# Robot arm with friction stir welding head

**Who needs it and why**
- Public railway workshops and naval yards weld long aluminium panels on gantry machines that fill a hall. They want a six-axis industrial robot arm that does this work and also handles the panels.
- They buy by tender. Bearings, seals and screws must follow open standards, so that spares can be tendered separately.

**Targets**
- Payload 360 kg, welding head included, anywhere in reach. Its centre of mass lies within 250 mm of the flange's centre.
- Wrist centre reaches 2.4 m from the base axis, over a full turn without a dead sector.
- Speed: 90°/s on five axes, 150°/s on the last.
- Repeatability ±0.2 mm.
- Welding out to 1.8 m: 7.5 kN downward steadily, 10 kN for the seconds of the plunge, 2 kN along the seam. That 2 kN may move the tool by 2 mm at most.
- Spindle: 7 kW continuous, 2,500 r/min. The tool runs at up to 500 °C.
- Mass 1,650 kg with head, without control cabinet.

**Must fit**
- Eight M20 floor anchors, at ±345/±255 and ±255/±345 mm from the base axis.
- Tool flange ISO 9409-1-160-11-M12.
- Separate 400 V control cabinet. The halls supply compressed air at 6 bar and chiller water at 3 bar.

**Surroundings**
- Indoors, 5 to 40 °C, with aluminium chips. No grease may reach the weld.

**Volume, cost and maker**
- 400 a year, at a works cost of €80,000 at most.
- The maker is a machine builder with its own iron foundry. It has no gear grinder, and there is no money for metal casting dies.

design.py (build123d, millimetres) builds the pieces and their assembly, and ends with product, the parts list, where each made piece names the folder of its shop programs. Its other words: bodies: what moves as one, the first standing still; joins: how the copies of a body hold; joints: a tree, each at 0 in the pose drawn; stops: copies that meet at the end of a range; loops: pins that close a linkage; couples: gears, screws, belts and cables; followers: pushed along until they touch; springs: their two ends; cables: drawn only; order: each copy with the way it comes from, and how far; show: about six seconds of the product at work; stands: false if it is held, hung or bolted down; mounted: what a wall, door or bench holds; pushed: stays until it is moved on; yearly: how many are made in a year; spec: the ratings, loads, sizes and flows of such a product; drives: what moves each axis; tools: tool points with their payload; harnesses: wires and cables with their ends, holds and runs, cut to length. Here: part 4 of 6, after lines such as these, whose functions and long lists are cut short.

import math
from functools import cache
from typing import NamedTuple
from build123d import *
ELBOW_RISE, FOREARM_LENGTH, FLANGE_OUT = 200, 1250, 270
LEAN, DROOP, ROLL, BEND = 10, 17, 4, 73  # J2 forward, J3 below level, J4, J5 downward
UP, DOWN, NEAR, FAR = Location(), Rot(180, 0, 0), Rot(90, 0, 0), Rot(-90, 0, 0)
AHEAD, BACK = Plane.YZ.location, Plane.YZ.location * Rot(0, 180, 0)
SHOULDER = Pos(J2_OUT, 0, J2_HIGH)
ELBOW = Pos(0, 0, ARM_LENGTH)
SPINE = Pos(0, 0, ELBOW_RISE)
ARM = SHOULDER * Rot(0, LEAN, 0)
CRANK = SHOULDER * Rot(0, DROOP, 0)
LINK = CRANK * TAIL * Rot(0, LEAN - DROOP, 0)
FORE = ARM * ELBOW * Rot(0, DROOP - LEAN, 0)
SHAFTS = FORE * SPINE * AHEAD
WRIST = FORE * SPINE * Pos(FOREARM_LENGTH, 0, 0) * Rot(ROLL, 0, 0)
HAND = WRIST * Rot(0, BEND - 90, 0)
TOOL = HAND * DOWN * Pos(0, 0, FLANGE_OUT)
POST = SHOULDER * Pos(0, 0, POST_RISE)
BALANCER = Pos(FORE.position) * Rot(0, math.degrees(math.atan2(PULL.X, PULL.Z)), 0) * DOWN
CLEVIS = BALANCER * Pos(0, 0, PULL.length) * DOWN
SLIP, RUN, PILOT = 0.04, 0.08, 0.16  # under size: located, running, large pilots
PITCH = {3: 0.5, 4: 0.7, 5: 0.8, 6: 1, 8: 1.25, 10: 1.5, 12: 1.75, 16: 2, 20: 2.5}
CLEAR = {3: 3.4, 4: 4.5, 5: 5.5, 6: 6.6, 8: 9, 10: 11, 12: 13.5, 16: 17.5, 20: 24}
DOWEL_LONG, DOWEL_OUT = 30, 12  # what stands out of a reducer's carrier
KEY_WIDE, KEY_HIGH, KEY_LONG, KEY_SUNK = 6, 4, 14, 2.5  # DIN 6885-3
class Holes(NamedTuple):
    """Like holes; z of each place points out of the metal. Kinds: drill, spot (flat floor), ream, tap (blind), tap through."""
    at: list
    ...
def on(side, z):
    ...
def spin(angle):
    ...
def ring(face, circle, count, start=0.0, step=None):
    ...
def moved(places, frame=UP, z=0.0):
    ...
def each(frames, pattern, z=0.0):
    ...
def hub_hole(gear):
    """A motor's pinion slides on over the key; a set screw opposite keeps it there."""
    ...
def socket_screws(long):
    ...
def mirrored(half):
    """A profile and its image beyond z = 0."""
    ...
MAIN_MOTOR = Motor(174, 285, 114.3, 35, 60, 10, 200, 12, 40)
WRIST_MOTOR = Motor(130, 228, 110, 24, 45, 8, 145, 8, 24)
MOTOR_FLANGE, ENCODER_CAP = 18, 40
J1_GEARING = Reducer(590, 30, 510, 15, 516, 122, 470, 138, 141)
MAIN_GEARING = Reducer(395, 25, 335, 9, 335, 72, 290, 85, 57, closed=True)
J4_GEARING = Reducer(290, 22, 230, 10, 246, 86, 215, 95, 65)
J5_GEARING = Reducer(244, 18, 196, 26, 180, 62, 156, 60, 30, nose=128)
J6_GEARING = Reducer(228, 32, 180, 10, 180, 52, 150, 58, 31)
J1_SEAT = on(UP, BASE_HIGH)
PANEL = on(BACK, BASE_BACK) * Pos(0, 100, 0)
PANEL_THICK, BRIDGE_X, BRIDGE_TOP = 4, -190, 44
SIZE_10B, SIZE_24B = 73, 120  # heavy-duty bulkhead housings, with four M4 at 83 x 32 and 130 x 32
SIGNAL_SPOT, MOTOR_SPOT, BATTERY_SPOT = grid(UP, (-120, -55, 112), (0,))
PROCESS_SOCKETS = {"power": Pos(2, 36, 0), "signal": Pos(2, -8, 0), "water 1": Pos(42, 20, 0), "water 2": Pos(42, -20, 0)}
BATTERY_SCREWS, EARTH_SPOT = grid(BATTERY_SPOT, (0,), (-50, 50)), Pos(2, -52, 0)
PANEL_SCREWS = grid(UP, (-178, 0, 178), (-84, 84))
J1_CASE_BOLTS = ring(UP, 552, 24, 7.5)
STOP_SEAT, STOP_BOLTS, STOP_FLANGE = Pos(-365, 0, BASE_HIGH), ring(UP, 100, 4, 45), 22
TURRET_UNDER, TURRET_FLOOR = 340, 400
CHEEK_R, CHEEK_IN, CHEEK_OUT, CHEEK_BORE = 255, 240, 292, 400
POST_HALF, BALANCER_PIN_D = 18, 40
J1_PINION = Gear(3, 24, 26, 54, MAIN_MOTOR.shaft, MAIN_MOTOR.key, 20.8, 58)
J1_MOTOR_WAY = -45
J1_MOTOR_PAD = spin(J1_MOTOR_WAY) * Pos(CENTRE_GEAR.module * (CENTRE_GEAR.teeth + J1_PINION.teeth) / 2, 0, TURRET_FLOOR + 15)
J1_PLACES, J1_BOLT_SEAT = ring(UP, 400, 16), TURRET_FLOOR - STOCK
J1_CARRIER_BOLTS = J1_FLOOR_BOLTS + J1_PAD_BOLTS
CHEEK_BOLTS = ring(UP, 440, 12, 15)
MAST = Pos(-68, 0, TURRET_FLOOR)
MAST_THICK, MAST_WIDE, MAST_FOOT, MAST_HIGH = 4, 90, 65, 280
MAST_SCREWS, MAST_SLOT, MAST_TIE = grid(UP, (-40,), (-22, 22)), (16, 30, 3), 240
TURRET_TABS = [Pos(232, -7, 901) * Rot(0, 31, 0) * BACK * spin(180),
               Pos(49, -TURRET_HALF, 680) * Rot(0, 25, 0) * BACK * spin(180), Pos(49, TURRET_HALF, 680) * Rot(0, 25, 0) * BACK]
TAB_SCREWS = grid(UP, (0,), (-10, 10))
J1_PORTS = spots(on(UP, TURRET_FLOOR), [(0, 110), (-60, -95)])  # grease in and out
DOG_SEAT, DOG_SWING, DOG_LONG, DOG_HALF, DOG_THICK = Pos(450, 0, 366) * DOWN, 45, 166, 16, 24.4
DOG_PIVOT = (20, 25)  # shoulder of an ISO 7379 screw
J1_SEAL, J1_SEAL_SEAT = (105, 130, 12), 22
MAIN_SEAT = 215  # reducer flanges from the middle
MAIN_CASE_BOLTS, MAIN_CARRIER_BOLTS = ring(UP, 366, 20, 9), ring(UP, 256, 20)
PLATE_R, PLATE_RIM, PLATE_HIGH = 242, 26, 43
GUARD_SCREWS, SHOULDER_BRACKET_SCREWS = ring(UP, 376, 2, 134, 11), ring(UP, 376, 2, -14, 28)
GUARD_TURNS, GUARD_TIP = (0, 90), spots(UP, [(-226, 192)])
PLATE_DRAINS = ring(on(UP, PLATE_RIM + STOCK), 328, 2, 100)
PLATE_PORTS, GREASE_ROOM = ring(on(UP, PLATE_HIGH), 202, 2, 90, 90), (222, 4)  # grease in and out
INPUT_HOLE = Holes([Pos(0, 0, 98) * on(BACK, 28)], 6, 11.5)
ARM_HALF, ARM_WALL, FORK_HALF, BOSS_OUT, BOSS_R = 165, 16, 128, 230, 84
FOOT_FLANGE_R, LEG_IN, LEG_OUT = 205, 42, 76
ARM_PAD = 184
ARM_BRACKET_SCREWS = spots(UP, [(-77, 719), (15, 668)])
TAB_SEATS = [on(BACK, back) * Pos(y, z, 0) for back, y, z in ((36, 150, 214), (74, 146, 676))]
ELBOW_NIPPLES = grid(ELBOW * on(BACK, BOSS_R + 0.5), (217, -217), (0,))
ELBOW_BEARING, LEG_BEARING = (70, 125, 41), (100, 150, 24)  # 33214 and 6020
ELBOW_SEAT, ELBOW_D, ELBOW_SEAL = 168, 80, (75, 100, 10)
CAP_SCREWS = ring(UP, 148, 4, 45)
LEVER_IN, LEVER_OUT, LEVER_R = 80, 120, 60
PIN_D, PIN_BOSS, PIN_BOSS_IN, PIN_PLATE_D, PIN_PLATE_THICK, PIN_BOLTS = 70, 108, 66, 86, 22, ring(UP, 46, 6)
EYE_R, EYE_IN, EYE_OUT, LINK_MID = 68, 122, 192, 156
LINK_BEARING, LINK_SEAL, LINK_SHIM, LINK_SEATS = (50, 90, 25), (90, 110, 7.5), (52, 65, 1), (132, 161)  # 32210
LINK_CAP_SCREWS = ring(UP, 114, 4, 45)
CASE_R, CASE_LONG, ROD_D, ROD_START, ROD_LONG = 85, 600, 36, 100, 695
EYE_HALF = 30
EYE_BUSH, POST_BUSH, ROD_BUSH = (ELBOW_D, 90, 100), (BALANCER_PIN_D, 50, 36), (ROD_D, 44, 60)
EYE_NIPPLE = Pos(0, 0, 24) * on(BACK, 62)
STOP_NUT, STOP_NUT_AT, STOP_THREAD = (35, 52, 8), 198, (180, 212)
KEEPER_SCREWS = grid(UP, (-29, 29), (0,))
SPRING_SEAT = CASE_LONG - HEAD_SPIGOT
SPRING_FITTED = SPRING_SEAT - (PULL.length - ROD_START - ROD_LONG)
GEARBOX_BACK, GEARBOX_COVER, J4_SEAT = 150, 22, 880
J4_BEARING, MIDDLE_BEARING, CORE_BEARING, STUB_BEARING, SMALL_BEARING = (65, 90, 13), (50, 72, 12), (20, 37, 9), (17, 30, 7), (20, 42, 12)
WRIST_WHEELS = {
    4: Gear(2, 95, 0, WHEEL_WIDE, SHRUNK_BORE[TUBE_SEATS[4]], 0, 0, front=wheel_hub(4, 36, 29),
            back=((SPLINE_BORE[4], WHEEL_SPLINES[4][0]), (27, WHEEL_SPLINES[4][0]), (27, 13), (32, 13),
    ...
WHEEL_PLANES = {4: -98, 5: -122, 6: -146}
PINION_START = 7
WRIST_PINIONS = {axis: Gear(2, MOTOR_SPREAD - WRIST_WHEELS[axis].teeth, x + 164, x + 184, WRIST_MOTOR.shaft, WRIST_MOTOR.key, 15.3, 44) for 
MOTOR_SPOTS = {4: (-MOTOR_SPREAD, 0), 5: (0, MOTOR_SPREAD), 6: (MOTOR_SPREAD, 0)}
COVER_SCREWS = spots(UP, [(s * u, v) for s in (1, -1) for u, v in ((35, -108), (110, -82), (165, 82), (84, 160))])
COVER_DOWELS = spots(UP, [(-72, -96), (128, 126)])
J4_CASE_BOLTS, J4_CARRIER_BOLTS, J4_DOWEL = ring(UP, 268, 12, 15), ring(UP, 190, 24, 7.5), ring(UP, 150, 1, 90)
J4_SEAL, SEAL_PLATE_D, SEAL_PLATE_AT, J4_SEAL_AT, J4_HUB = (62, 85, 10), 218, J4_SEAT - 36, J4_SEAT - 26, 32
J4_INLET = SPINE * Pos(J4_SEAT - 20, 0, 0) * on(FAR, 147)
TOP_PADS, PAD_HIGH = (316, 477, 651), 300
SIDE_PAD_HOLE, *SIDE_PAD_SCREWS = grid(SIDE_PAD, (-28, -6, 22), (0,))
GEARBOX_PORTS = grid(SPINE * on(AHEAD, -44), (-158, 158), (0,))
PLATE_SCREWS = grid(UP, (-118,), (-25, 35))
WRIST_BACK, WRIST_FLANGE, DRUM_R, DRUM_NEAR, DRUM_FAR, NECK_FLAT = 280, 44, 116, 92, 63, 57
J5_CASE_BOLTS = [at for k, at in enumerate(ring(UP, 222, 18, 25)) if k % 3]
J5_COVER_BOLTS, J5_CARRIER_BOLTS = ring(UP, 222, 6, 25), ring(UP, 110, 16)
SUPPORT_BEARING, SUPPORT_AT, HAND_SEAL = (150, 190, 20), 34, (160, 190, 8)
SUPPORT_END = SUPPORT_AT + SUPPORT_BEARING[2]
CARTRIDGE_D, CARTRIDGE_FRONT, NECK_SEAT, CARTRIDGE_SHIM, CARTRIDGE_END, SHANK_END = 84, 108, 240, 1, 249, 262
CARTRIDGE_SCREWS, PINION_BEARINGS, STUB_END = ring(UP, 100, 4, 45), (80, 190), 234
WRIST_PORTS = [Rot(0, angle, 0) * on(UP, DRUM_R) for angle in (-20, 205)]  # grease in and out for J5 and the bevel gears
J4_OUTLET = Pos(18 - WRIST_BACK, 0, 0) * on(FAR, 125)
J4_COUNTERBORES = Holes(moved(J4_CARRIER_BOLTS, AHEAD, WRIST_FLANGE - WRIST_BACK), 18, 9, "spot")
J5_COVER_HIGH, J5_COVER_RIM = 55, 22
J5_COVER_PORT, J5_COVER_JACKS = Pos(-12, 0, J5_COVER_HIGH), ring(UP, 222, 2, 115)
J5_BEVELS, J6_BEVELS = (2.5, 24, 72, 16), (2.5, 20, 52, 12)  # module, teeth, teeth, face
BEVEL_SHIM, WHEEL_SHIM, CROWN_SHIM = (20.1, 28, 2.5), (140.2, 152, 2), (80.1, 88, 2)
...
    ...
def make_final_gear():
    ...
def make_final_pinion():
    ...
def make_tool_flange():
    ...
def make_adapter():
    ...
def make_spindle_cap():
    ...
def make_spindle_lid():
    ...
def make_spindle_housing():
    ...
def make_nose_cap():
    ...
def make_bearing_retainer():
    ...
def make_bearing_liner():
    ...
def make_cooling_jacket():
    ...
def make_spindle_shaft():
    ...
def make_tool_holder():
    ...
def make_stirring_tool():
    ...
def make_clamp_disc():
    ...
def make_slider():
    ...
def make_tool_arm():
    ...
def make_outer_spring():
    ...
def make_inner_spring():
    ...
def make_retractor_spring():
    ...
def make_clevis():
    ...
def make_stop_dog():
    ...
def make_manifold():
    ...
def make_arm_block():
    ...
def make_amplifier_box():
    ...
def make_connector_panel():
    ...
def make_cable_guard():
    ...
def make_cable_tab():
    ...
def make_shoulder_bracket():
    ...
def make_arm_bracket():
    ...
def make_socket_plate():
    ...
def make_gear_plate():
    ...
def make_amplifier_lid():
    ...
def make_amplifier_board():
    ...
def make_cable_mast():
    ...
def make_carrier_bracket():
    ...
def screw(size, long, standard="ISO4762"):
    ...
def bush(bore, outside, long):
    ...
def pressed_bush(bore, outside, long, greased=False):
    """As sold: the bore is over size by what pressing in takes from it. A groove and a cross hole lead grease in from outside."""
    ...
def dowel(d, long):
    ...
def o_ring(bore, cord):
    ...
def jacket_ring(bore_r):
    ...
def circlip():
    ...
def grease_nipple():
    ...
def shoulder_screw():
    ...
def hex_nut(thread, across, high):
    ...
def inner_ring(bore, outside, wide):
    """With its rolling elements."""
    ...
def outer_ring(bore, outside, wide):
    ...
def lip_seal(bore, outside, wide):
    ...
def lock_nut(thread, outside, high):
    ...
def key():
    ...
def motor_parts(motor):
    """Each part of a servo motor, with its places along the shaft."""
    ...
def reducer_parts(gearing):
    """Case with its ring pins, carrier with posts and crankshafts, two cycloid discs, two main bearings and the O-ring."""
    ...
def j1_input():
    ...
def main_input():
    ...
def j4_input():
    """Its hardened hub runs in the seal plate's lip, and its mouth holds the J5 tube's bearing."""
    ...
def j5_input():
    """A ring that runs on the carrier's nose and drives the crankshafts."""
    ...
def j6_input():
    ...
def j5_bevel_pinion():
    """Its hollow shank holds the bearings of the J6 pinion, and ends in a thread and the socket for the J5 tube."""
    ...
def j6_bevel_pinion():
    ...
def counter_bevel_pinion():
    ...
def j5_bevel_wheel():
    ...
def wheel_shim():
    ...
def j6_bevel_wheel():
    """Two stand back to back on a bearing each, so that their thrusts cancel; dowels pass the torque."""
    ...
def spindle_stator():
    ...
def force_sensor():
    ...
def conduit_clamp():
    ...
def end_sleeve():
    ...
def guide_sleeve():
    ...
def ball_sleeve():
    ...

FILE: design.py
def outlet_sleeve():
    return lathe_piece([(CONDUIT_D / 2 + 2, -18), (56, -18), (56, -12), (SHELL_THROAT, -12), (SHELL_THROAT, 0), (62, 0), (62, 22, 3), (56, 24), (57, 45), (50, 66), (46, 66), (CONDUIT_D / 2 + 2, 20)])


def hose_clip():
    with BuildPart() as clip:
        rod(100, 0, 26)
        rod(16, -30, 30, Pos(0, 56, 13) * AHEAD)
        rod(94, 0, 26, mode=Mode.SUBTRACT)
    return clip.part


def oblong_socket(long):
    with BuildPart() as socket:
        prism(oblong(44, long + 20, 4), 0, 4)
        prism(oblong(43, long, 5), 4, 28)
        prism(oblong(35, long - 8, 3), -10, 0)
        prism(oblong(35, long - 8, 3), 16, 28, mode=Mode.SUBTRACT)
        for v in (-22, 22):
            rod(7, -26, 26, Pos(0, v, 18) * AHEAD)
        drilled([Holes(moved(socket_screws(long), z=4), CLEAR[4], 4)])
    return socket.part


def socket_cap():
    with BuildPart() as cap:
        prism(oblong(45, 76, 6), 28, 46)
        fillet(cap.edges().group_by(Axis.Z)[-1], 3)
        prism(oblong(35.1, 65.1, 3), 22, 28)
    return cap.part


def round_socket(thread, body, long, tail=8):
    with BuildPart() as socket:
        rod(thread, -tail, 0)
        with BuildSketch():
            RegularPolygon(body / 2 + 1, 6, major_radius=False)
        extrude(amount=5)
        rod(body, 5, long)
        rod(0.55 * thread, -tail if thread == 10 else 8, long, mode=Mode.SUBTRACT)
    return socket.part


def hose_elbow():
    """A long push-in elbow for 6 mm hose."""
    with BuildPart() as elbow:
        rod(10, -8, 30)
        add(hex_nut(4.5, 14, 16))
        prism(oblong(13, 13, 2), -7, 7, HOSE_LEG)
        revolved(chamfered([(0, 7), (5, 7), (5, 11), (6.5, 11, 0.5), (6.5, HOSE_MOUTH, 1), (0, HOSE_MOUTH)]), HOSE_LEG)
        rod(4.5, -8, HOSE_LEG.position.Z + 1, mode=Mode.SUBTRACT)
        rod(6, -3, HOSE_MOUTH, HOSE_LEG, Mode.SUBTRACT)
    return elbow.part


def hose_union():
    """A push-in port for 6 mm hose at each end."""
    port = [(2, 4), (3, 4), (3, UNION_HALF), (6, UNION_HALF, 0.5), (6, 10), (UNION_THREAD / 2, 9)]
    with BuildPart() as union:
        turned(mirrored(port))
        add(hex_nut(12, 17, 5))
    return union.part


def power_coupler():
    """The end of the hose package's power cable: a closed, angled shell with a cable gland, whose nose goes through the bracket."""
    (mount, _, step), (front, mouth) = COUPLER_MOUNT, COUPLER_FRONT
    with BuildPart() as coupler:
        turned([(0, -64), (13, -64, 3), (13, -10), (16, -10), (16, -CARRIER_THICK), (mount / 2, -CARRIER_THICK), (mount / 2, step, 0.5), (front / 2, step), (front / 2, mouth, 0.5),
                (9.5, mouth), (9.5, step), (8, step), (8, mouth - 1), (0, mouth - 1)])
        rod(22, -46, 0, COUPLER_GLAND)
        rod(12.5, -14, 0, COUPLER_GLAND, Mode.SUBTRACT)
    return coupler.part


def round_plug(d, pin, long, bent=0):
    """A plug with its coupling nut; a bent one turns toward y."""
    with BuildPart() as plug:
        turned([(0, -6), (pin / 2, -6), (pin / 2, 0), (d / 2, 0, 1), (d / 2, 14, 1), (0.42 * d, 14), (0.42 * d, long, 2), (0, long)])
        if bent:
            rod(0.8 * d, 0, bent, on(UP, long - d / 2) * FAR)
    return plug.part


def battery_box():
    with BuildPart() as box:
        prism(oblong(88, 112, 6), 0, 4)
        prism(oblong(80, 80, 6), -56, 16)
        rod(14, 16, 22)
        drilled([Holes(moved(BATTERY_SCREWS, BATTERY_SPOT.inverse(), 4), CLEAR[4], 4)])
    return box.part


# ================================================================ where the copies stand
SIDES = [SHOULDER * NEAR, SHOULDER * FAR]
PLATE_SEATS = moved(SIDES, z=CHEEK_OUT)
OUTPUTS = [ARM * on(NEAR, MAIN_SEAT), CRANK * on(FAR, MAIN_SEAT)]
ELBOWS = [ARM * ELBOW * NEAR, ARM * ELBOW * FAR]
PINS = [LINK * FAR, LINK * ELBOW * FAR]
PIN_PLATES = [pin * on(DOWN, -PIN_BOSS_IN) for pin in PINS]
COVER = FORE * SPINE * on(BACK, GEARBOX_BACK)
J4_FACE, J5_FACE, J6_FACE = on(SHAFTS, J4_SEAT), WRIST * on(NEAR, DRUM_NEAR), HAND * on(DOWN, FOOT_UNDER + GEAR_PLATE)

SHELL, EARTH = FORE * RETRACTOR, PANEL * EARTH_SPOT * DOWN
PANEL_FACE, SOCKET_FACE = on(PANEL, PANEL_THICK), FORE * on(NEAR, LEVER_OUT + SOCKET_PLATE_THICK)
BRACKET_FACE = on(PLATE_SEATS[0], PLATE_HIGH)
DISC = TOOL * TOOL_ARM * Pos(32, TOOL_CLAMP_OUT, 0) * BACK
CLAMPS = [SHOULDER * Pos(SHOULDER_CLAMP_X, -CHEEK_OUT - PLATE_HIGH - BRACKET_THICK - CLAMP_FOOT, 0) * spin(90),
          ARM * Pos(ARM_CLAMP_AT[0], -ARM_PAD - BRACKET_THICK - CLAMP_FOOT, ARM_CLAMP_AT[1]) * spin(90),
          FORE * ELBOW_CLAMP, TOOL * TOOL_ARM * Pos(32 + CLAMP_FOOT, TOOL_CLAMP_OUT, 0) * spin(180)]
GUARDS = [BRACKET_FACE * spin(a) for a in GUARD_TURNS] + [on(PLATE_SEATS[1], PLATE_HIGH)]
TABS = moved(TAB_SEATS, ARM) + TURRET_TABS
HOSE_FITTINGS = [TOOL * MANIFOLDS[1] * MANIFOLD_INLET, TOOL * WATER_OUTLET]
SENSOR_SOCKET = FORE * BOX * on(BOX_SOCKETS[1], 16)
PROTECTORS = [HAND * Plane(at, Vector(along).cross(Vector(-0.3, -1, 0.7).cross(Vector(along))), along).location for at, along in (
    ((100, -60, 156), (0.7, -0.5, -0.5)), ((152, -116, 106), (0.4, -0.72, -0.56)), ((160, -186, 52), (-0.15, -0.78, -0.6)), ((116, -238, -6), (-0.72, -0.25, -0.65)))]
MOTOR_SOCKET, SOCKETS = PANEL_FACE * MOTOR_SPOT, [PANEL_FACE * SIGNAL_SPOT, *moved(USER_SOCKETS, SOCKET_FACE)]

# Each shaft is turned so that its teeth stand in the gaps of the next
SHAFT_TURNS = {4: 0, 5: ROLL, 6: ROLL + (BEND - 90) * J6_BEVELS[2] / J6_BEVELS[1]}
LINES = {axis: SHAFTS * spin(turn) for axis, turn in SHAFT_TURNS.items()}
J5_INPUT = WRIST * NEAR * spin(180 / J5_BEVELS[2])
CROWN = HAND * FAR * spin(180 / J6_BEVELS[2])
COUNTER_LINE, J6_INPUT = HAND * COUNTER * DOWN * spin(-90), HAND * DOWN * spin(-90)
MAIN_MOTORS = [J1_MOTOR_PAD * DOWN * spin(180), BRACKET_FACE * DOWN * spin(180), on(PLATE_SEATS[1], PLATE_HIGH) * DOWN]
WRIST_MOTORS = [SHAFTS * Pos(*spot, -GEARBOX_BACK - GEARBOX_COVER) * spin(180) for spot in MOTOR_SPOTS.values()]
MAIN_ROTORS = [MAIN_MOTORS[0] * spin(180 / J1_PINION.teeth), *MAIN_MOTORS[1:]]
WRIST_ROTORS = [at * spin(toward + (180 + (toward - SHAFT_TURNS[axis]) * WRIST_WHEELS[axis].teeth) / WRIST_PINIONS[axis].teeth) for at, axis, toward in zip(WRIST_MOTORS, (4, 5, 6), (180, 90, 0))]
MAIN_INPUTS = [at * on(DOWN, -120) for at in MAIN_ROTORS[1:]]
MOTOR_PINIONS = [(on(MAIN_ROTORS[0], 10), J1_PINION), *zip(moved(WRIST_ROTORS, z=PINION_START), WRIST_PINIONS.values())]
J5_BEVEL, J6_BEVEL = (on(LINES[axis], FOREARM_LENGTH) * DOWN for axis in (5, 6))
NECK, J5_LINE = WRIST * BACK, HAND * FAR
NIPPLES = [CLEVIS * NEAR * PIN_NIPPLE, BALANCER * EYE_NIPPLE, *moved(ELBOW_NIPPLES, ARM), *each(moved(PINS, z=EYE_OUT), [LINK_NIPPLE])]
DOWELS = [*moved(FLANGE_DOWEL, TOOL, -12), *moved(HUB_DOWELS, J5_LINE, 122),
          *(at for (gearing, places), seat in zip(CARRIER_DOWELS.items(), (J1_SEAT, J4_FACE * spin(ROLL))) for at in moved(places, seat, gearing.long + DOWEL_OUT - DOWEL_LONG))]
SMALL_DOWELS = moved(COVER_DOWELS, COVER, -10) + moved(GEAR_PLATE_DOWELS, HAND * DOWN, FOOT_UNDER - 10) + moved(CROWN_DOWELS, CROWN, COUNTER.position.Y / 2 - 10)


def keys_on(line, d, middles):
    return [line * Pos(0, 0, z) * on(AHEAD, d / 2 - KEY_SUNK) for z in middles]


# Reducers: sizes, the case's places, the carrier's places
REDUCERS = {"J1": (J1_GEARING, [J1_SEAT], [J1_SEAT]), "Shoulder": (MAIN_GEARING, OUTPUTS, moved(SIDES, z=MAIN_SEAT)), "J4": (J4_GEARING, [J4_FACE], [J4_FACE * spin(ROLL)]),
            "J5": (J5_GEARING, [J5_FACE], [HAND * on(NEAR, DRUM_NEAR)]), "J6": (J6_GEARING, [J6_FACE], [J6_FACE])}

# Bearings: type, sizes, places
BEARINGS = {
    "Leg bearing": ("ball bearing 6020-2RS", LEG_BEARING, [CRANK * on(FAR, LEG_OUT - 26)]),
    "Elbow bearing": ("taper roller bearing 33214", ELBOW_BEARING, moved(ELBOWS, z=ELBOW_SEAT)),
    "Link bearing": ("taper roller bearing 32210", LINK_BEARING, [on(pin, z) for pin in PINS for z in LINK_SEATS]),
    "Tube bearing": ("ball bearing 61913-2RS", J4_BEARING, [on(SHAFTS, -56 - J4_BEARING[2])]),
    "Guide bearing": ("ball bearing 61807-2RS", GUIDE_BEARING, [on(SHAFTS, GUIDE_AT)]),
    "Middle bearing": ("ball bearing 61910-2RS", MIDDLE_BEARING, [on(SHAFTS, WHEEL_PLANES[4]), *(on(NECK, z) for z in CARTRIDGE_SEATS)]),
    "Core bearing": ("ball bearing 61904-2RS", CORE_BEARING, [on(SHAFTS, WHEEL_PLANES[5]), on(NECK, PINION_BEARINGS[0])]),
    "Stub bearing": ("ball bearing 61903-2RS", STUB_BEARING, [on(NECK, PINION_BEARINGS[1])]),
    "Shaft bearing": ("ball bearing 6004", SMALL_BEARING, [COVER, *(on(COUNTER_LINE, z) for z in COUNTER_SEATS)]),
    "Crown bearing": ("ball bearing 61816", CROWN_BEARING, [on(J5_LINE, z) for z in CROWN_SEATS]),
    "Support bearing": ("full complement cylindrical roller bearing NCF 1830", SUPPORT_BEARING, [on(J5_LINE, SUPPORT_AT)]),
    "Thrust bearing": ("sealed angular contact ball bearing 7212-B-2RS, paired back to back", FRONT_BEARING, [on(TOOL, SPINDLE_END - k * FRONT_BEARING[2]) for k in (1, 2)]),
    "Top bearing": ("ball bearing 6210-2Z", REAR_BEARING, [on(TOOL, TOP_SEAT)])}

# Screws: size, length, places, and the standard if it isn't ISO 4762. Cap screws are class 12.9.
# All screws, lock nuts and the balancer rod go in with threadlocker; plugs and the flat joints of grease baths with sealant
SCREWS = {
    "J1 case bolt": (16, 55, moved(J1_CASE_BOLTS, J1_SEAT, J1_GEARING.flange_long)),
    "J1 carrier bolt": (16, 80, moved(J1_CARRIER_BOLTS, z=J1_BOLT_SEAT)),
    "Stop bolt": (16, 45, moved(STOP_BOLTS, STOP_SEAT, STOP_FLANGE)),
    "Panel screw": (6, 12, moved(PANEL_SCREWS, PANEL_FACE, 0.7)),
    "Earth screw": (6, 12, [on(EARTH, 0.7)]),
    "Socket screw": (4, 8, moved(socket_screws(SIZE_24B), MOTOR_SOCKET, 4) + each(SOCKETS, socket_screws(SIZE_10B), 4)),
    "Battery screw": (4, 8, moved(BATTERY_SCREWS, PANEL_FACE, 4)),
    "Mast screw": (8, 12, moved(MAST_SCREWS, MAST, MAST_THICK)),
    "Main motor bolt": (12, 35, each(MAIN_MOTORS, ring(DOWN, MAIN_MOTOR.circle, 4, 45), MOTOR_FLANGE)),
    "Pinion screw": (6, 10, [at * on(hub_hole(gear).at[0], 10 - (gear.hub - gear.bore) / 2) for at, gear in MOTOR_PINIONS], "ISO4026"),
    "Input screw": (6, 10, each(MAIN_INPUTS, INPUT_HOLE.at, -0.5), "ISO4026"),
    "Shoulder case bolt": (16, 50, each(OUTPUTS, MAIN_CASE_BOLTS, MAIN_GEARING.flange_long)),
    "Shoulder carrier bolt": (16, 60, each(PLATE_SEATS, MAIN_CARRIER_BOLTS, PLATE_HIGH)),
    "Cheek bolt": (16, 55, each(PLATE_SEATS, CHEEK_BOLTS, PLATE_RIM)),
    "Guard screw": (8, 16, each(GUARDS, GUARD_SCREWS, 3)),
    "Guard tip screw": (6, 8, each(GUARDS, GUARD_TIP, 3)),
    "Tab screw": (6, 12, each(TABS, TAB_SCREWS, 3)),
    "Keeper screw": (6, 16, moved(KEEPER_SCREWS, CLEVIS * NEAR, 44)),
    "Pad screw": (10, 12, moved(SIDE_PAD_SCREWS, FORE)),
    "Elbow cap screw": (6, 16, each(ELBOWS, CAP_SCREWS, BOSS_OUT + 6)),
    "Pin bolt": (12, 45, each(PIN_PLATES, PIN_BOLTS, PIN_PLATE_THICK)),
    "Link cap screw": (6, 16, each(PINS, LINK_CAP_SCREWS, EYE_OUT + 6)),
    "Gearbox screw": (8, 30, moved(COVER_SCREWS, COVER, GEARBOX_COVER - 5)),
    "Wrist motor bolt": (8, 30, each(WRIST_MOTORS, ring(DOWN, WRIST_MOTOR.circle, 4, 45), MOTOR_FLANGE)),
    "Socket plate screw": (6, 16, moved(PLATE_SCREWS, SOCKET_FACE), "ISO7380"),
    "J4 case bolt": (12, 40, moved(J4_CASE_BOLTS, J4_FACE, J4_GEARING.flange_long)),
    "J4 carrier bolt": (10, 50, moved(J4_COUNTERBORES.at, WRIST, -J4_COUNTERBORES.depth)),
    "J5 case bolt": (8, 25, moved(J5_CASE_BOLTS, J5_FACE, 9)),
    "J5 carrier bolt": (10, 30, moved(J5_CARRIER_BOLTS, J5_LINE, J5_FLANGE[1])),
    "Cartridge screw": (6, 20, moved(CARTRIDGE_SCREWS, NECK, CARTRIDGE_END)),
    "J5 cover bolt": (10, 55, moved(J5_COVER_BOLTS, J5_FACE, J5_GEARING.flange_long + J5_COVER_RIM)),
    "Hub screw": (10, 25, moved(HUB_SCREWS, J5_LINE, 152)),
    "J6 case bolt": (8, 55, moved(J6_CASE_BOLTS, J6_FACE, J6_GEARING.flange_long)),
    "Gear plate screw": (8, 20, moved(GEAR_PLATE_SCREWS, J6_FACE)),
    "J6 carrier bolt": (10, 40, moved(J6_CARRIER_BOLTS, TOOL, -12)),
    "Grease plug": (10, 10, [*each(PLATE_SEATS, PLATE_DRAINS + PLATE_PORTS), *J1_PORTS, *moved(GEARBOX_PORTS, FORE), *moved(WRIST_PORTS, WRIST, -2),
                             on(J5_FACE, J5_GEARING.flange_long) * J5_COVER_PORT, FORE * on(J4_INLET, -1), WRIST * on(J4_OUTLET, -1),
                             *moved([J6_INLET, J6_OUTLET], HAND, -1), TOOL * on(FLANGE_OUTLET, -1)], "ISO4026"),
    "Flange bolt": (12, 40, moved(FLANGE_BOLTS, TOOL, 21)),
    "Sensor bolt": (10, 35, moved(SENSOR_BOLTS, TOOL * DOWN)),
    "Spindle cap bolt": (10, 30, moved(CAP_BOLTS, TOOL, 54)),
    "Spindle bolt": (8, 80, moved(SPINDLE_BOLTS, TOOL * DOWN, -SENSOR_UNDER - 14)),
    "Nose screw": (8, 20, moved(SPINDLE_BOLTS, TOOL, NOSE_FACE - 8)),
    "Retainer screw": (6, 16, moved(RETAINER_SCREWS, TOOL, NOSE_FACE - 8)),
    "Test plug": (10, 10, [TOOL * MANIFOLDS[0] * on(MANIFOLD_INLET, 1)], "ISO4026"),
    "Stator screw": (10, 25, moved(STATOR_LOCKS, TOOL, 25 - LOCK_DEPTH), "ISO4026"),
    "Holder set screw": (10, 25, [TOOL * on(HOLDER_FLAT, 25)], "ISO4026"),
    "Set screw": (10, 12, [TOOL * on(TOOL_FLAT, 12), TOOL * ARM_BLOCK * on(ARM_LOCK, 1 - RUN / 2), on(DISC, 59 - RUN / 2)], "ISO4026"),
    "Arm block screw": (8, 70, moved(ARM_BLOCK_SCREWS, TOOL * ARM_BLOCK, ARM_BLOCK_HIGH)),
    "Manifold screw": (6, 40, each(moved(MANIFOLDS, TOOL), MANIFOLD_SCREWS, 30)),
    "Shoulder bracket screw": (8, 20, moved(SHOULDER_BRACKET_SCREWS, BRACKET_FACE, BRACKET_THICK)),
    "Arm bracket screw": (12, 20, moved(ARM_BRACKET_SCREWS, ARM * NEAR, ARM_PAD + BRACKET_THICK)),
    "Clamp screw": (8, 20, [at for clamp, thick in zip(CLAMPS, (BRACKET_THICK, BRACKET_THICK, CARRIER_THICK, 8)) for at in moved(CLAMP_SCREWS, clamp, thick)]),
    "Carrier screw": (10, 16, moved(CARRIER_SCREWS, FORE, PAD_HIGH + CARRIER_THICK)),
    "Shell foot screw": (6, 12, moved(SHELL_FEET, SHELL, -66)),
    "Shell screw": (5, 25, moved(SHELL_SCREWS, SHELL, 11)),
    "Box screw": (4, 10, moved(BOX_SCREWS, FORE * BOX, BOX_FLOOR)),
    "Board screw": (3, 8, moved(BOARD_SCREWS, FORE * BOX, BOARD_SEAT + BOARD_SIZE[2])),
    "Lid screw": (3, 8, moved(LID_SCREWS, FORE * BOX, BOX_SIZE[2] + 2))}


def stand(piece, places):
    return [at * piece for at in places]


def screws(name):
    size, long, places, *standard = SCREWS[name]
    return stand(screw(size, long, *standard), places)


def rings(name, shape):
    return stand(shape(*BEARINGS[name][1]), BEARINGS[name][2])


def motors(motor, part, frames):
    piece, places = motor_parts(motor)[part]
    return stand(piece, each(frames, places))


def reducers(name, part):
    gearing, cases, carriers = REDUCERS[name]
    piece, places = reducer_parts(gearing)[part]
    return stand(piece, each(carriers if part in ("carrier", "disc") else cases, places))


if __name__ == "__main__":
    assembly = Compound(children=[
        UP * make_base(),  # Base-1
        PANEL * make_connector_panel(),  # Connector panel-1
        MOTOR_SOCKET * oblong_socket(SIZE_24B),  # Motor socket-1
        *stand(oblong_socket(SIZE_10B), SOCKETS),  # Oblong socket
        *stand(socket_cap(), SOCKETS[1:]),  # Socket cap
        *stand(round_socket(20, 25, 24), [PANEL_FACE * PROCESS_SOCKETS["power"], TOOL * SPINDLE_SOCKET]),  # Power socket
        FORE * ELBOW_POWER * power_coupler(),  # Power coupler-1
        FORE * ELBOW_POWER * hex_nut(COUPLER_MOUNT[0], 30, 4),  # Coupler nut-1
        *stand(round_socket(12, 14, 16), [PANEL_FACE * PROCESS_SOCKETS["signal"], *moved(BOX_SOCKETS, FORE * BOX)]),  # Signal socket
        *stand(hose_elbow(), HOSE_FITTINGS),  # Hose fitting
        *stand(hose_union(), [PANEL_FACE * PROCESS_SOCKETS["water 1"], PANEL_FACE * PROCESS_SOCKETS["water 2"], *moved(ELBOW_WATER, FORE)]),  # Hose union
        PANEL_FACE * BATTERY_SPOT * battery_box(),  # Battery box-1
        *screws("Panel screw"),  # Panel screw
        *stand(bush(6.4, 11, 0.7), [EARTH, *moved(PANEL_SCREWS, PANEL_FACE)]),  # Earth lock washer
        PANEL_FACE * EARTH_SPOT * hex_nut(6, 10, 5.2),  # Earth nut-1
        *screws("Earth screw"),  # Earth screw
        *screws("Socket screw"),  # Socket screw
        *screws("Battery screw"),  # Battery screw
        *reducers("J1", "case"),  # J1 reducer case
        *reducers("J1", "carrier"),  # J1 reducer carrier
        *reducers("J1", "disc"),  # J1 reducer disc
        *reducers("J1", "bearing"),  # J1 reducer bearing
        *reducers("J1", "O-ring"),  # J1 reducer O-ring
        J1_SEAT * spin(J1_MOTOR_WAY) * j1_input(),  # J1 reducer input-1
        on(J1_SEAT, 142) * spin(J1_MOTOR_WAY) * make_centre_gear(),  # Centre gear-1
        *screws("J1 case bolt"),  # J1 case bolt
        *screws("J1 carrier bolt"),  # J1 carrier bolt
        UP * make_turret(),  # Turret-1
        on(UP, TURRET_FLOOR - 185) * make_cable_tube(),  # Cable tube-1
        on(J1_SEAT, J1_SEAL_SEAT - J1_SEAL[2]) * lip_seal(*J1_SEAL),  # J1 seal-1
        STOP_SEAT * make_stop_post(),  # Stop post-1
        *screws("Stop bolt"),  # Stop bolt
        DOG_SEAT * make_stop_dog(),  # Stop dog-1
        on(DOG_SEAT, DOG_THICK) * bush(21, 37, DOG_PIVOT[1] - DOG_THICK),  # Wave washer-1
        DOG_SEAT * shoulder_screw(),  # Dog screw-1
        MAST * make_cable_mast(),  # Cable mast-1
        *screws("Mast screw"),  # Mast screw
        *motors(MAIN_MOTOR, "housing", MAIN_MOTORS),  # Main motor housing
        *motors(MAIN_MOTOR, "stator", MAIN_MOTORS),  # Main motor stator
        *motors(MAIN_MOTOR, "rotor", MAIN_ROTORS),  # Main motor rotor
        *motors(MAIN_MOTOR, "bearing", MAIN_MOTORS),  # Main motor bearing
        *motors(MAIN_MOTOR, "brake", MAIN_MOTORS),  # Main motor brake
        *motors(MAIN_MOTOR, "encoder", MAIN_MOTORS),  # Main motor encoder
        *motors(MAIN_MOTOR, "cap", MAIN_MOTORS),  # Main motor cap
        MOTOR_PINIONS[0][0] * make_j1_pinion(),  # J1 pinion-1
        *screws("Pinion screw"),  # Pinion screw
        *screws("Main motor bolt"),  # Main motor bolt
        *reducers("Shoulder", "case"),  # Shoulder reducer case
        *reducers("Shoulder", "carrier"),  # Shoulder reducer carrier
        *reducers("Shoulder", "disc"),  # Shoulder reducer disc
        *reducers("Shoulder", "bearing"),  # Shoulder reducer bearing
        *reducers("Shoulder", "O-ring"),  # Shoulder reducer O-ring
        *stand(main_input(), MAIN_INPUTS),  # Shoulder reducer input
        *screws("Input screw"),  # Input screw
        *stand(make_motor_plate(), PLATE_SEATS),  # Motor plate
        *stand(make_cable_guard(), GUARDS),  # Cable guard
        *screws("Shoulder case bolt"),  # Shoulder case bolt
        *screws("Shoulder carrier bolt"),  # Shoulder carrier bolt
        *screws("Cheek bolt"),  # Cheek bolt
        *screws("Guard screw"),  # Guard screw
        *screws("Guard tip screw"),  # Guard tip screw
        *screws("Grease plug"),  # Grease plug
        *stand(grease_nipple(), NIPPLES),  # Grease nipple
        ARM * make_lower_arm(),  # Lower arm-1
        *stand(make_cable_tab(), TABS),  # Cable tab
        *screws("Tab screw"),  # Tab screw
        CRANK * make_crank(),  # Crank-1
        *rings("Leg bearing", inner_ring),  # Leg bearing inner
        *rings("Leg bearing", outer_ring),  # Leg bearing outer
        LINK * make_link(),  # Link-1
        *stand(make_link_pin(), PINS),  # Link pin
        *stand(make_pin_plate(), PIN_PLATES),  # Pin plate
        *screws("Pin bolt"),  # Pin bolt
        *stand(bush(*LINK_SHIM), moved(PINS, z=PIN_SHOULDER)),  # Link shim
        *rings("Link bearing", inner_ring),  # Link bearing inner
        *rings("Link bearing", outer_ring),  # Link bearing outer
        *stand(lip_seal(*LINK_SEAL), moved(PINS, z=EYE_IN)),  # Link seal
        *stand(lock_nut(50, 70, 11), moved(PINS, z=LINK_SEATS[1] + LINK_BEARING[2])),  # Link nut
        *stand(make_link_cap(), moved(PINS, z=EYE_OUT)),  # Link cap
        *screws("Link cap screw"),  # Link cap screw
        BALANCER * make_balancer_case(),  # Balancer case-1
        on(BALANCER, CASE_LONG) * make_balancer_head(),  # Balancer head-1
        BALANCER * on(NEAR, -EYE_BUSH[2] / 2) * pressed_bush(*EYE_BUSH, greased=True),  # Eye bush-1
        *stand(make_eye_spacer(), moved([NEAR, FAR], BALANCER, EYE_HALF + 0.1)),  # Eye spacer
        on(BALANCER, CASE_LONG + HEAD_HUB) * pressed_bush(*ROD_BUSH),  # Rod bush-1
        on(BALANCER, SPRING_SEAT - SPRING_FITTED) * make_outer_spring(),  # Outer spring-1
        on(BALANCER, SPRING_SEAT - SPRING_FITTED) * make_inner_spring(),  # Inner spring-1
        on(CLEVIS, ROD_START) * make_balancer_rod(),  # Balancer rod-1
        on(CLEVIS, ROD_START + ROD_LONG) * make_balancer_piston(),  # Balancer piston-1
        on(CLEVIS, ROD_START + STOP_NUT_AT) * lock_nut(*STOP_NUT),  # Stop nut-1
        CLEVIS * make_clevis(),  # Clevis-1
        CLEVIS * NEAR * make_balancer_pin(),  # Balancer pin-1
        *screws("Keeper screw"),  # Keeper screw
        POST * on(NEAR, -POST_HALF) * pressed_bush(*POST_BUSH, greased=True),  # Post bush-1
        FORE * make_forearm(),  # Forearm-1
        *screws("Pad screw"),  # Pad screw
        FORE * FAR * make_elbow_shaft(),  # Elbow shaft-1
        *rings("Elbow bearing", inner_ring),  # Elbow bearing inner
        *rings("Elbow bearing", outer_ring),  # Elbow bearing outer
        *stand(lip_seal(*ELBOW_SEAL), moved(ELBOWS, z=ELBOW_SEAT - 14)),  # Elbow seal
        *stand(lock_nut(70, 92, 12), moved(ELBOWS, z=ELBOW_SEAT + ELBOW_BEARING[2])),  # Elbow nut
        *stand(make_elbow_cap(), moved(ELBOWS, z=BOSS_OUT)),  # Elbow cap
        *screws("Elbow cap screw"),  # Elbow cap screw
        FORE * on(NEAR, LEVER_OUT) * make_socket_plate(),  # Socket plate-1
        *screws("Socket plate screw"),  # Socket plate screw
        COVER * make_gearbox_cover(),  # Gearbox cover-1
        *screws("Gearbox screw"),  # Gearbox screw
        *motors(WRIST_MOTOR, "housing", WRIST_MOTORS),  # Wrist motor housing
        *motors(WRIST_MOTOR, "stator", WRIST_MOTORS),  # Wrist motor stator
        *motors(WRIST_MOTOR, "rotor", WRIST_ROTORS),  # Wrist motor rotor
        *motors(WRIST_MOTOR, "bearing", WRIST_MOTORS),  # Wrist motor bearing
        *motors(WRIST_MOTOR, "brake", WRIST_MOTORS),  # Wrist motor brake
        *motors(WRIST_MOTOR, "encoder", WRIST_MOTORS),  # Wrist motor encoder
        *motors(WRIST_MOTOR, "cap", WRIST_MOTORS),  # Wrist motor cap
        *screws("Wrist motor bolt"),  # Wrist motor bolt
        MOTOR_PINIONS[1][0] * make_j4_pinion(),  # J4 pinion-1
        on(LINES[4], WHEEL_PLANES[4]) * make_j4_wheel(),  # J4 wheel-1
        LINES[4] * make_j4_tube(),  # J4 tube-1
        MOTOR_PINIONS[2][0] * make_j5_pinion(),  # J5 pinion-1
        on(LINES[5], WHEEL_PLANES[5]) * make_j5_wheel(),  # J5 wheel-1
        LINES[5] * make_j5_tube(),  # J5 tube-1
        MOTOR_PINIONS[3][0] * make_j6_pinion(),  # J6 pinion-1
        on(LINES[6], WHEEL_PLANES[6]) * make_j6_wheel(),  # J6 wheel-1
        LINES[6] * make_j6_shaft(),  # J6 shaft-1
        COVER * DOWN * bush(20.1, 28, GEARBOX_BACK + WHEEL_PLANES[6]),  # Cover shim-1
        *stand(key(), keys_on(LINES[6], 20, WHEEL_KEYS) + keys_on(COUNTER_LINE, 20, COUNTER_KEYS)),  # Key
        *rings("Tube bearing", inner_ring),  # Tube bearing inner
        *rings("Tube bearing", outer_ring),  # Tube bearing outer
        *rings("Middle bearing", inner_ring),  # Middle bearing inner
        *rings("Middle bearing", outer_ring),  # Middle bearing outer
        *rings("Core bearing", inner_ring),  # Core bearing inner
        *rings("Core bearing", outer_ring),  # Core bearing outer
        *rings("Stub bearing", inner_ring),  # Stub bearing inner
        *rings("Stub bearing", outer_ring),  # Stub bearing outer
        *rings("Shaft bearing", inner_ring),  # Shaft bearing inner
        *rings("Shaft bearing", outer_ring),  # Shaft bearing outer
        *rings("Guide bearing", inner_ring),  # Guide bearing inner
        *rings("Guide bearing", outer_ring),  # Guide bearing outer
        on(LINES[5], BUSH_SEAT[1]) * pressed_bush(*GUIDE_BUSH),  # Guide bush-1

        SHAFTS * make_j4_seal_plate(),  # J4 seal plate-1
        on(SHAFTS, J4_SEAL_AT) * lip_seal(*J4_SEAL),  # J4 seal-1
        *reducers("J4", "case"),  # J4 reducer case
        *reducers("J4", "carrier"),  # J4 reducer carrier
        *reducers("J4", "disc"),  # J4 reducer disc
        *reducers("J4", "bearing"),  # J4 reducer bearing
        *reducers("J4", "O-ring"),  # J4 reducer O-ring
        J4_FACE * j4_input(),  # J4 reducer input-1
        *screws("J4 case bolt"),  # J4 case bolt
        *screws("J4 carrier bolt"),  # J4 carrier bolt
        WRIST * make_wrist_housing(),  # Wrist housing-1
        NECK * make_pinion_cartridge(),  # Pinion cartridge-1
        on(NECK, NECK_SEAT) * bush(CARTRIDGE_D + 0.2, 93, CARTRIDGE_SHIM),  # Cartridge shim-1
        *screws("Cartridge screw"),  # Cartridge screw
        J5_BEVEL * j5_bevel_pinion(),  # J5 bevel pinion-1
        on(J5_BEVEL, CARTRIDGE_END) * lock_nut(50, 70, 11),  # Pinion nut-1
        J5_INPUT * j5_bevel_wheel(),  # J5 bevel wheel-1
        on(J5_INPUT, J5_WHEEL_BACK) * wheel_shim(),  # Wheel shim-1
        J6_BEVEL * j6_bevel_pinion(),  # J6 bevel pinion-1
        on(J6_BEVEL, PINION_BEARINGS[1] + STUB_BEARING[2]) * lock_nut(17, 28, 5),  # Stub nut-1
        COUNTER_LINE * counter_bevel_pinion(),  # Counter bevel pinion-1
        *stand(bush(*BEVEL_SHIM), [on(J6_BEVEL, PINION_BEARINGS[0]) * DOWN, on(COUNTER_LINE, COUNTER_SEATS[0]) * DOWN]),  # Bevel shim
        *stand(j6_bevel_wheel(), [CROWN, on(CROWN, COUNTER.position.Y) * DOWN]),  # J6 bevel wheel
        *stand(bush(*CROWN_SHIM), [on(J5_LINE, z) * DOWN for z in (CROWN_SEATS[0], HUB_START)]),  # Crown shim
        *reducers("J5", "case"),  # J5 reducer case
        *reducers("J5", "carrier"),  # J5 reducer carrier
        *reducers("J5", "disc"),  # J5 reducer disc
        *reducers("J5", "bearing"),  # J5 reducer bearing
        *reducers("J5", "O-ring"),  # J5 reducer O-ring
        on(J5_INPUT, DRUM_NEAR) * j5_input(),  # J5 reducer input-1
        J5_LINE * make_j5_shaft(),  # J5 shaft-1
        on(J5_FACE, J5_GEARING.flange_long) * make_j5_cover(),  # J5 cover-1
        *screws("J5 case bolt"),  # J5 case bolt
        *screws("J5 carrier bolt"),  # J5 carrier bolt
        *screws("J5 cover bolt"),  # J5 cover bolt
        J5_LINE * make_j6_sleeve(),  # J6 sleeve-1
        *rings("Crown bearing", inner_ring),  # Crown bearing inner
        *rings("Crown bearing", outer_ring),  # Crown bearing outer
        *rings("Support bearing", inner_ring),  # Support bearing inner
        *rings("Support bearing", outer_ring),  # Support bearing outer
        on(J5_LINE, SUPPORT_END + HAND_SEAL[2]) * DOWN * lip_seal(*HAND_SEAL),  # Hand seal-1
        HAND * make_j6_housing(),  # J6 housing-1
        J5_LINE * make_j5_hub(),  # J5 hub-1
        on(J5_LINE, HUB_NUT_SEAT) * lock_nut(65, 85, 12),  # J5 nut-1
        *screws("Hub screw"),  # Hub screw
        COUNTER_LINE * make_countershaft(),  # Countershaft-1
        on(COUNTER_LINE, CIRCLIP_AT) * circlip(),  # Circlip-1
        on(COUNTER_LINE, FINAL_END) * DOWN * make_final_pinion(),  # Final pinion-1
        on(J6_INPUT, 150) * make_final_gear(),  # Final gear-1
        HAND * on(DOWN, FOOT_UNDER) * make_gear_plate(),  # Gear plate-1
        *reducers("J6", "case"),  # J6 reducer case
        *reducers("J6", "carrier"),  # J6 reducer carrier
        *reducers("J6", "disc"),  # J6 reducer disc
        *reducers("J6", "bearing"),  # J6 reducer bearing
        *reducers("J6", "O-ring"),  # J6 reducer O-ring
        on(J6_INPUT, FOOT_UNDER + GEAR_PLATE) * j6_input(),  # J6 reducer input-1
        TOOL * make_tool_flange(),  # Tool flange-1
        *screws("Gear plate screw"),  # Gear plate screw
        *screws("J6 case bolt"),  # J6 case bolt
        *screws("J6 carrier bolt"),  # J6 carrier bolt
        *stand(dowel(10, DOWEL_LONG), DOWELS),  # Dowel
        *stand(dowel(8, 20), SMALL_DOWELS),  # Small dowel
        TOOL * make_adapter(),  # Adapter-1
        TOOL * force_sensor(),  # Force sensor-1
        *screws("Flange bolt"),  # Flange bolt
        *screws("Sensor bolt"),  # Sensor bolt
        TOOL * make_spindle_cap(),  # Spindle cap-1
        TOOL * make_spindle_lid(),  # Spindle lid-1
        on(TOOL, LID_SEAT - 1) * o_ring(*LID_RING),  # Lid O-ring-1
        TOOL * make_spindle_housing(),  # Spindle housing-1
        TOOL * make_nose_cap(),  # Nose cap-1
        TOOL * make_bearing_retainer(),  # Bearing retainer-1
        *screws("Retainer screw"),  # Retainer screw
        TOOL * make_bearing_liner(),  # Bearing liner-1
        TOOL * make_cooling_jacket(),  # Cooling jacket-1
        on(TOOL, RING_SEATS[0][1]) * jacket_ring(JACKET_R),  # Jacket O-ring-1
        on(TOOL, RING_SEATS[1][1]) * jacket_ring(JACKET_FOOT_R),  # Foot O-ring-1
        TOOL * make_spindle_shaft(),  # Spindle shaft-1
        TOOL * make_tool_holder(),  # Tool holder-1
        TOOL * make_stirring_tool(),  # Stirring tool-1
        TOOL * spindle_stator(),  # Spindle stator-1
        *screws("Stator screw"),  # Stator screw
        on(TOOL, 145) * bush(56, 110, 135),  # Spindle rotor-1
        *rings("Thrust bearing", inner_ring),  # Thrust bearing inner
        *rings("Thrust bearing", outer_ring),  # Thrust bearing outer
        *rings("Top bearing", inner_ring),  # Top bearing inner
        *rings("Top bearing", outer_ring),  # Top bearing outer
        on(TOOL, THRUST_SEAT) * DOWN * lock_nut(60, 80, 11),  # Spindle nut-1
        on(TOOL, SEAL_BACK) * DOWN * lip_seal(*NOSE_SEAL),  # Nose seal-1
        TOOL * MANIFOLDS[0] * make_manifold(),  # Manifold-1
        TOOL * MANIFOLDS[1] * make_manifold(),  # Black manifold-1
        *stand(o_ring(*PORT_RING), moved(WATER_PORTS + WATER_WAYS, TOOL, PORT_RECESS[1] / 2)),  # Port O-ring
        *stand(round_socket(10, 13, 6), moved(SPINDLE_VENTS, TOOL)),  # Breather
        *screws("Test plug"),  # Test plug
        *screws("Spindle cap bolt"),  # Spindle cap bolt
        *screws("Spindle bolt"),  # Spindle bolt
        *screws("Nose screw"),  # Nose screw
        *screws("Holder set screw"),  # Holder set screw
        *screws("Set screw"),  # Set screw
        *screws("Manifold screw"),  # Manifold screw
        BRACKET_FACE * make_shoulder_bracket(),  # Shoulder bracket-1
        ARM * on(NEAR, ARM_PAD) * make_arm_bracket(),  # Arm bracket-1
        FORE * make_carrier_bracket(),  # Carrier bracket-1
        TOOL * ARM_BLOCK * make_arm_block(),  # Arm block-1
        TOOL * TOOL_ARM * on(FAR, TOOL_ARM_START) * make_tool_arm(),  # Tool arm-1
        DISC * make_clamp_disc(),  # Clamp disc-1
        *stand(conduit_clamp(), CLAMPS),  # Conduit clamp
        *stand(end_sleeve(), [CLAMPS[0], CLAMPS[2] * DOWN]),  # End sleeve
        CLAMPS[1] * guide_sleeve(),  # Guide sleeve-1
        CLAMPS[0] * on(DOWN, 5) * bush(*REDUCING_RING),  # Reducing ring-1
        CLAMPS[3] * DOWN * ball_sleeve(),  # Ball sleeve-1
        on(CLAMPS[3], 62) * spin(180) * hose_clip(),  # Hose clip-1
        *screws("Arm block screw"),  # Arm block screw
        *screws("Shoulder bracket screw"),  # Shoulder bracket screw
        *screws("Arm bracket screw"),  # Arm bracket screw
        *screws("Carrier screw"),  # Carrier screw
        *screws("Clamp screw"),  # Clamp screw
        SHELL * DOWN * make_lower_shell(),  # Lower shell-1
        SHELL * make_upper_shell(),  # Upper shell-1
        SHELL * on(AHEAD, SLIDER_AT) * make_slider(),  # Slider-1
        SHELL * on(AHEAD, SLIDER_AT + 40) * make_retractor_spring(),  # Retractor spring-1
        SHELL * on(AHEAD, SHELL_FRONT) * outlet_sleeve(),  # Outlet sleeve-1
        *screws("Shell foot screw"),  # Shell foot screw
        *screws("Shell screw"),  # Shell screw
        FORE * BOX * make_amplifier_box(),  # Amplifier box-1
        FORE * on(BOX, BOARD_SEAT) * make_amplifier_board(),  # Amplifier board-1
        FORE * on(BOX, BOX_SIZE[2]) * make_amplifier_lid(),  # Amplifier lid-1
        *stand(bush(3.2, 6, BOARD_SEAT - BOX_FLOOR), moved(BOARD_SCREWS, FORE * BOX, BOX_FLOOR)),  # Board spacer
        SENSOR_SOCKET * round_plug(15, 6.6, 40),  # Sensor plug-1
        TOOL * on(SPINDLE_SOCKET, 24) * round_plug(28, 11, 44, 46),  # Spindle plug-1
        *screws("Box screw"),  # Box screw
        *screws("Board screw"),  # Board screw
        *screws("Lid screw"),  # Lid screw
    ])


# ================================================================ the product
def point(frame, x=0.0, y=0.0, z=0.0):
    return [round(v, 3) for v in (frame * Pos(x, y, z)).position]


def way(frame, x=0.0, y=0.0, z=1.0):
    return [round(v, 6) for v in ((frame * Pos(x, y, z)).position - frame.position).normalized()]


def copies(*names):
    """A screw's name stands for all of its copies, another piece's for its first, and (name, first, last) for a row."""
    rows = [name if isinstance(name, tuple) else (name, 1, len(SCREWS[name][2]) if name in SCREWS else 1) for name in names]
    return [f"{row[0]}-{k}" for row in rows for k in range(row[1], row[-1] + 1)]


def motor_frame(name, k):
    return [*((f"{name} motor {part}", k) for part in ("housing", "stator", "brake", "encoder", "cap")), (f"{name} motor bearing", 2 * k - 1, 2 * k)]


def whole_motor(name, k):
    return [*motor_frame(name, k), (f"{name} motor rotor", k)]


def case_of(name, k=1):
    return [(f"{name} reducer case", k), (f"{name} reducer O-ring", k), (f"{name} reducer bearing", 2 * k - 1, 2 * k)]


def carrier_of(name, k=1):
    return [(f"{name} reducer carrier", k), (f"{name} reducer disc", 2 * k - 1, 2 * k)]


def whole_reducer(name, k=1):
    return [*case_of(name, k), *carrier_of(name, k), (f"{name} reducer input", k)]


def both_rings(name, *numbers):
    return [(f"{name} {part}", k) for k in numbers or (1,) for part in ("inner", "outer")]


def tapped(*tables):
    return [{"male": False, "d": holes.d, "pitch": PITCH[holes.d], "from": point(at), "to": point(at, z=-holes.depth)} for holes in tables for at in holes.at]


def thread(male, d, pitch, start, end):
    return {"male": male, "d": d, "pitch": pitch, "from": [0, 0, start], "to": [0, 0, end]}


def put(frame, travel, *names):
    groups = [name for name in names if isinstance(name, str) and name.startswith("@")]
    return {"put": groups or copies(*names), **({"from": way(frame), "travel": travel} if frame else {})}


def lead(moves, *names):
    """A way in by several moves, from the place outward."""
    return {"put": copies(*names), "path": [[round(travel * v, 3) for v in way(frame)] for frame, travel in moves]}


def first(*names):
    return put(None, 0, *names)


def screw_in(name, k, travel=15):
    return put(SCREWS[name][2][k - 1], travel, (name, k))


def bolt_pin(k):
    return put(NEAR, 30, ("Pin plate", k)), put(NEAR, 60, ("Pin bolt", 6 * k - 5, 6 * k))


def group(name, *steps):
    return {"group": name, "steps": list(steps)}


def hinge(name, parent, body, frame, low=None, high=None, **more):
    return {"name": name, "type": "hinge", "on": parent, "moves": body, "at": point(frame), "axis": way(frame), **({} if low is None else {"range": [low, high]}), **more}


def geared(follows, drive, ratio, *pair, **more):
    return {"follows": follows, "drive": drive, "ratio": ratio, "between": copies(*pair), **more}


YELLOW, RED, BLACK, GREY = "#f6d008 paint", "#d3263f paint", "#18181a paint", "#3c3e42 paint"
MADE = [
    ("ductile iron", YELLOW, ["Turret", "Motor plate", "Lower arm", "Crank", "Link", "Forearm", "Gearbox cover", "Wrist housing", "J6 housing"]),
    ("ductile iron", GREY, ["Base"]),
    ("ductile iron", "#6f6a66 paint", ["Balancer case"]),
    ("aluminium A356", YELLOW, ["J5 cover"]),
    ("aluminium A356", RED, ["Upper shell", "Lower shell"]),
    ("steel C45", GREY, ["Elbow cap", "Link cap"]),
    ("steel C45", "blackened steel", ["Balancer head", "Balancer piston", "Clevis", "Tool flange", "Cable tube", "Stop post", "Stop dog", "Bearing retainer", "J4 seal plate"]),
    ("steel C45", "steel", ["Pinion cartridge", "J6 sleeve", "Bearing liner"]),
    ("steel C45", BLACK, ["Nose cap"]),
    ("steel C45", "zinc steel", ["Clamp disc"]),
    ("alloy steel 42CrMo4", "steel", ["Elbow shaft", "Link pin", "Balancer rod", "Balancer pin", "J4 tube", "J5 tube", "J6 shaft", "J5 shaft", "Countershaft", "Spindle shaft"]),
    ("alloy steel 42CrMo4", "blackened steel", ["Tool holder", "Pin plate"]),
    ("alloy steel 42CrMo4", YELLOW, ["J5 hub"]),
    ("tool steel H13", "steel", ["Stirring tool"]),  # hot-work steel, tempered above the heat of the weld
    ("case-hardening steel 16MnCr5", "steel", ["Centre gear", "J1 pinion", "J4 pinion", "J5 pinion", "J6 pinion", "J4 wheel", "J5 wheel", "J6 wheel", "Final pinion", "Final gear"]),
    ("aluminium 6061-T6", "aluminium", ["Adapter", "Manifold", "Arm block", "Amplifier box", "Spindle lid", "Cooling jacket"]),
    ("aluminium 6061-T6", BLACK, ["Spindle cap", "Spindle housing"]),
    ("aluminium 5052-H32", "aluminium", ["Amplifier lid"]),
    ("mild steel S235", YELLOW, ["Cable guard", "Cable tab", "Cable mast", "Socket plate", "Gear plate"]),
    ("mild steel S235", BLACK, ["Shoulder bracket", "Arm bracket"]),
    ("mild steel S235", GREY, ["Connector panel", "Carrier bracket"]),
    ("mild steel S235", "zinc steel", ["Tool arm", "Eye spacer"]),
    ("spring steel", "blackened steel", ["Outer spring", "Inner spring", "Retractor spring"]),
    ("acetal (POM)", "black plastic", ["Slider"]),
    ("FR4", "green plastic", ["Amplifier board"])]
pieces = {name: {"folder": name.lower().replace(" ", "_"), "material": material, "finish": finish} for material, finish, names in MADE for name in names}
pieces["Black manifold"] = {**pieces["Manifold"], "finish": "black anodised aluminium"}
for name, threads in THREADS.items():
    pieces[name]["threads"] = [thread(*row) for row in threads]
for name, (size, long, _, *standard) in SCREWS.items():
    pieces[name] = {"bought": f"{(standard or ['ISO4762'])[0]} M{size}x{long}", "finish": "blackened steel"}
for name, (kind, size, _) in BEARINGS.items():
    for part in ("inner", "outer"):
        pieces[f"{name} {part}"] = {"bought": f"{kind}, {size[0]} x {size[1]} x {size[2]}", "material": "steel", "finish": "steel"}
for name, kind, kilos in (("Main", "AC servo motor 400 V 5.5 kW, 40 N m, 4000 rpm, with 90 V brake and absolute encoder", 34),
                          ("Wrist", "AC servo motor 400 V 2.7 kW, 14 N m, 4000 rpm, with 90 V brake and absolute encoder", 14)):
    for part, finish, share in (("housing", BLACK, 220), ("stator", "copper", 360), ("rotor", "steel", 250), ("bearing", "steel", 8), ("brake", "blackened steel", 115),
                                ("encoder", "black plastic", 9), ("cap", RED, 30)):
        pieces[f"{name} motor {part}"] = {"bought": kind, "material": "PA6" if part == "cap" else "steel", "finish": finish, "grams": kilos * share}
RATIOS = {"J1": 58, "Shoulder": 228, "J4": 92, "J5": 36, "J6": 19}
for name, kind in (("J1", "hollow cycloidal reducer 4900 N m"), ("Shoulder", "cycloidal reducer 7000 N m"), ("J4", "hollow cycloidal reducer 2400 N m"),
                   ("J5", "cycloidal reducer 2000 N m"), ("J6", "cycloidal reducer 1100 N m")):
    for part in ("case", "carrier", "disc", "bearing", "input", "O-ring"):
        pieces[f"{name} reducer {part}"] = {"bought": f"{kind}, {RATIOS[name]}:1, with main bearings and seals", "material": "steel", "finish": "steel"}
    pieces[f"{name} reducer case"]["finish"] = "#26262a paint"
    pieces[f"{name} reducer O-ring"].update(material="rubber NBR", finish="black rubber")
    pieces[f"{name} reducer carrier"]["threads"] = tapped(REDUCER_HOLES[REDUCERS[name][0]][1])
pieces["Shoulder reducer input"]["threads"] = tapped(INPUT_HOLE)
for part, kilos in (("case", 44), ("carrier", 72), ("disc", 16), ("bearing", 2), ("input", 8)):
    pieces[f"J1 reducer {part}"]["grams"] = 1000 * kilos
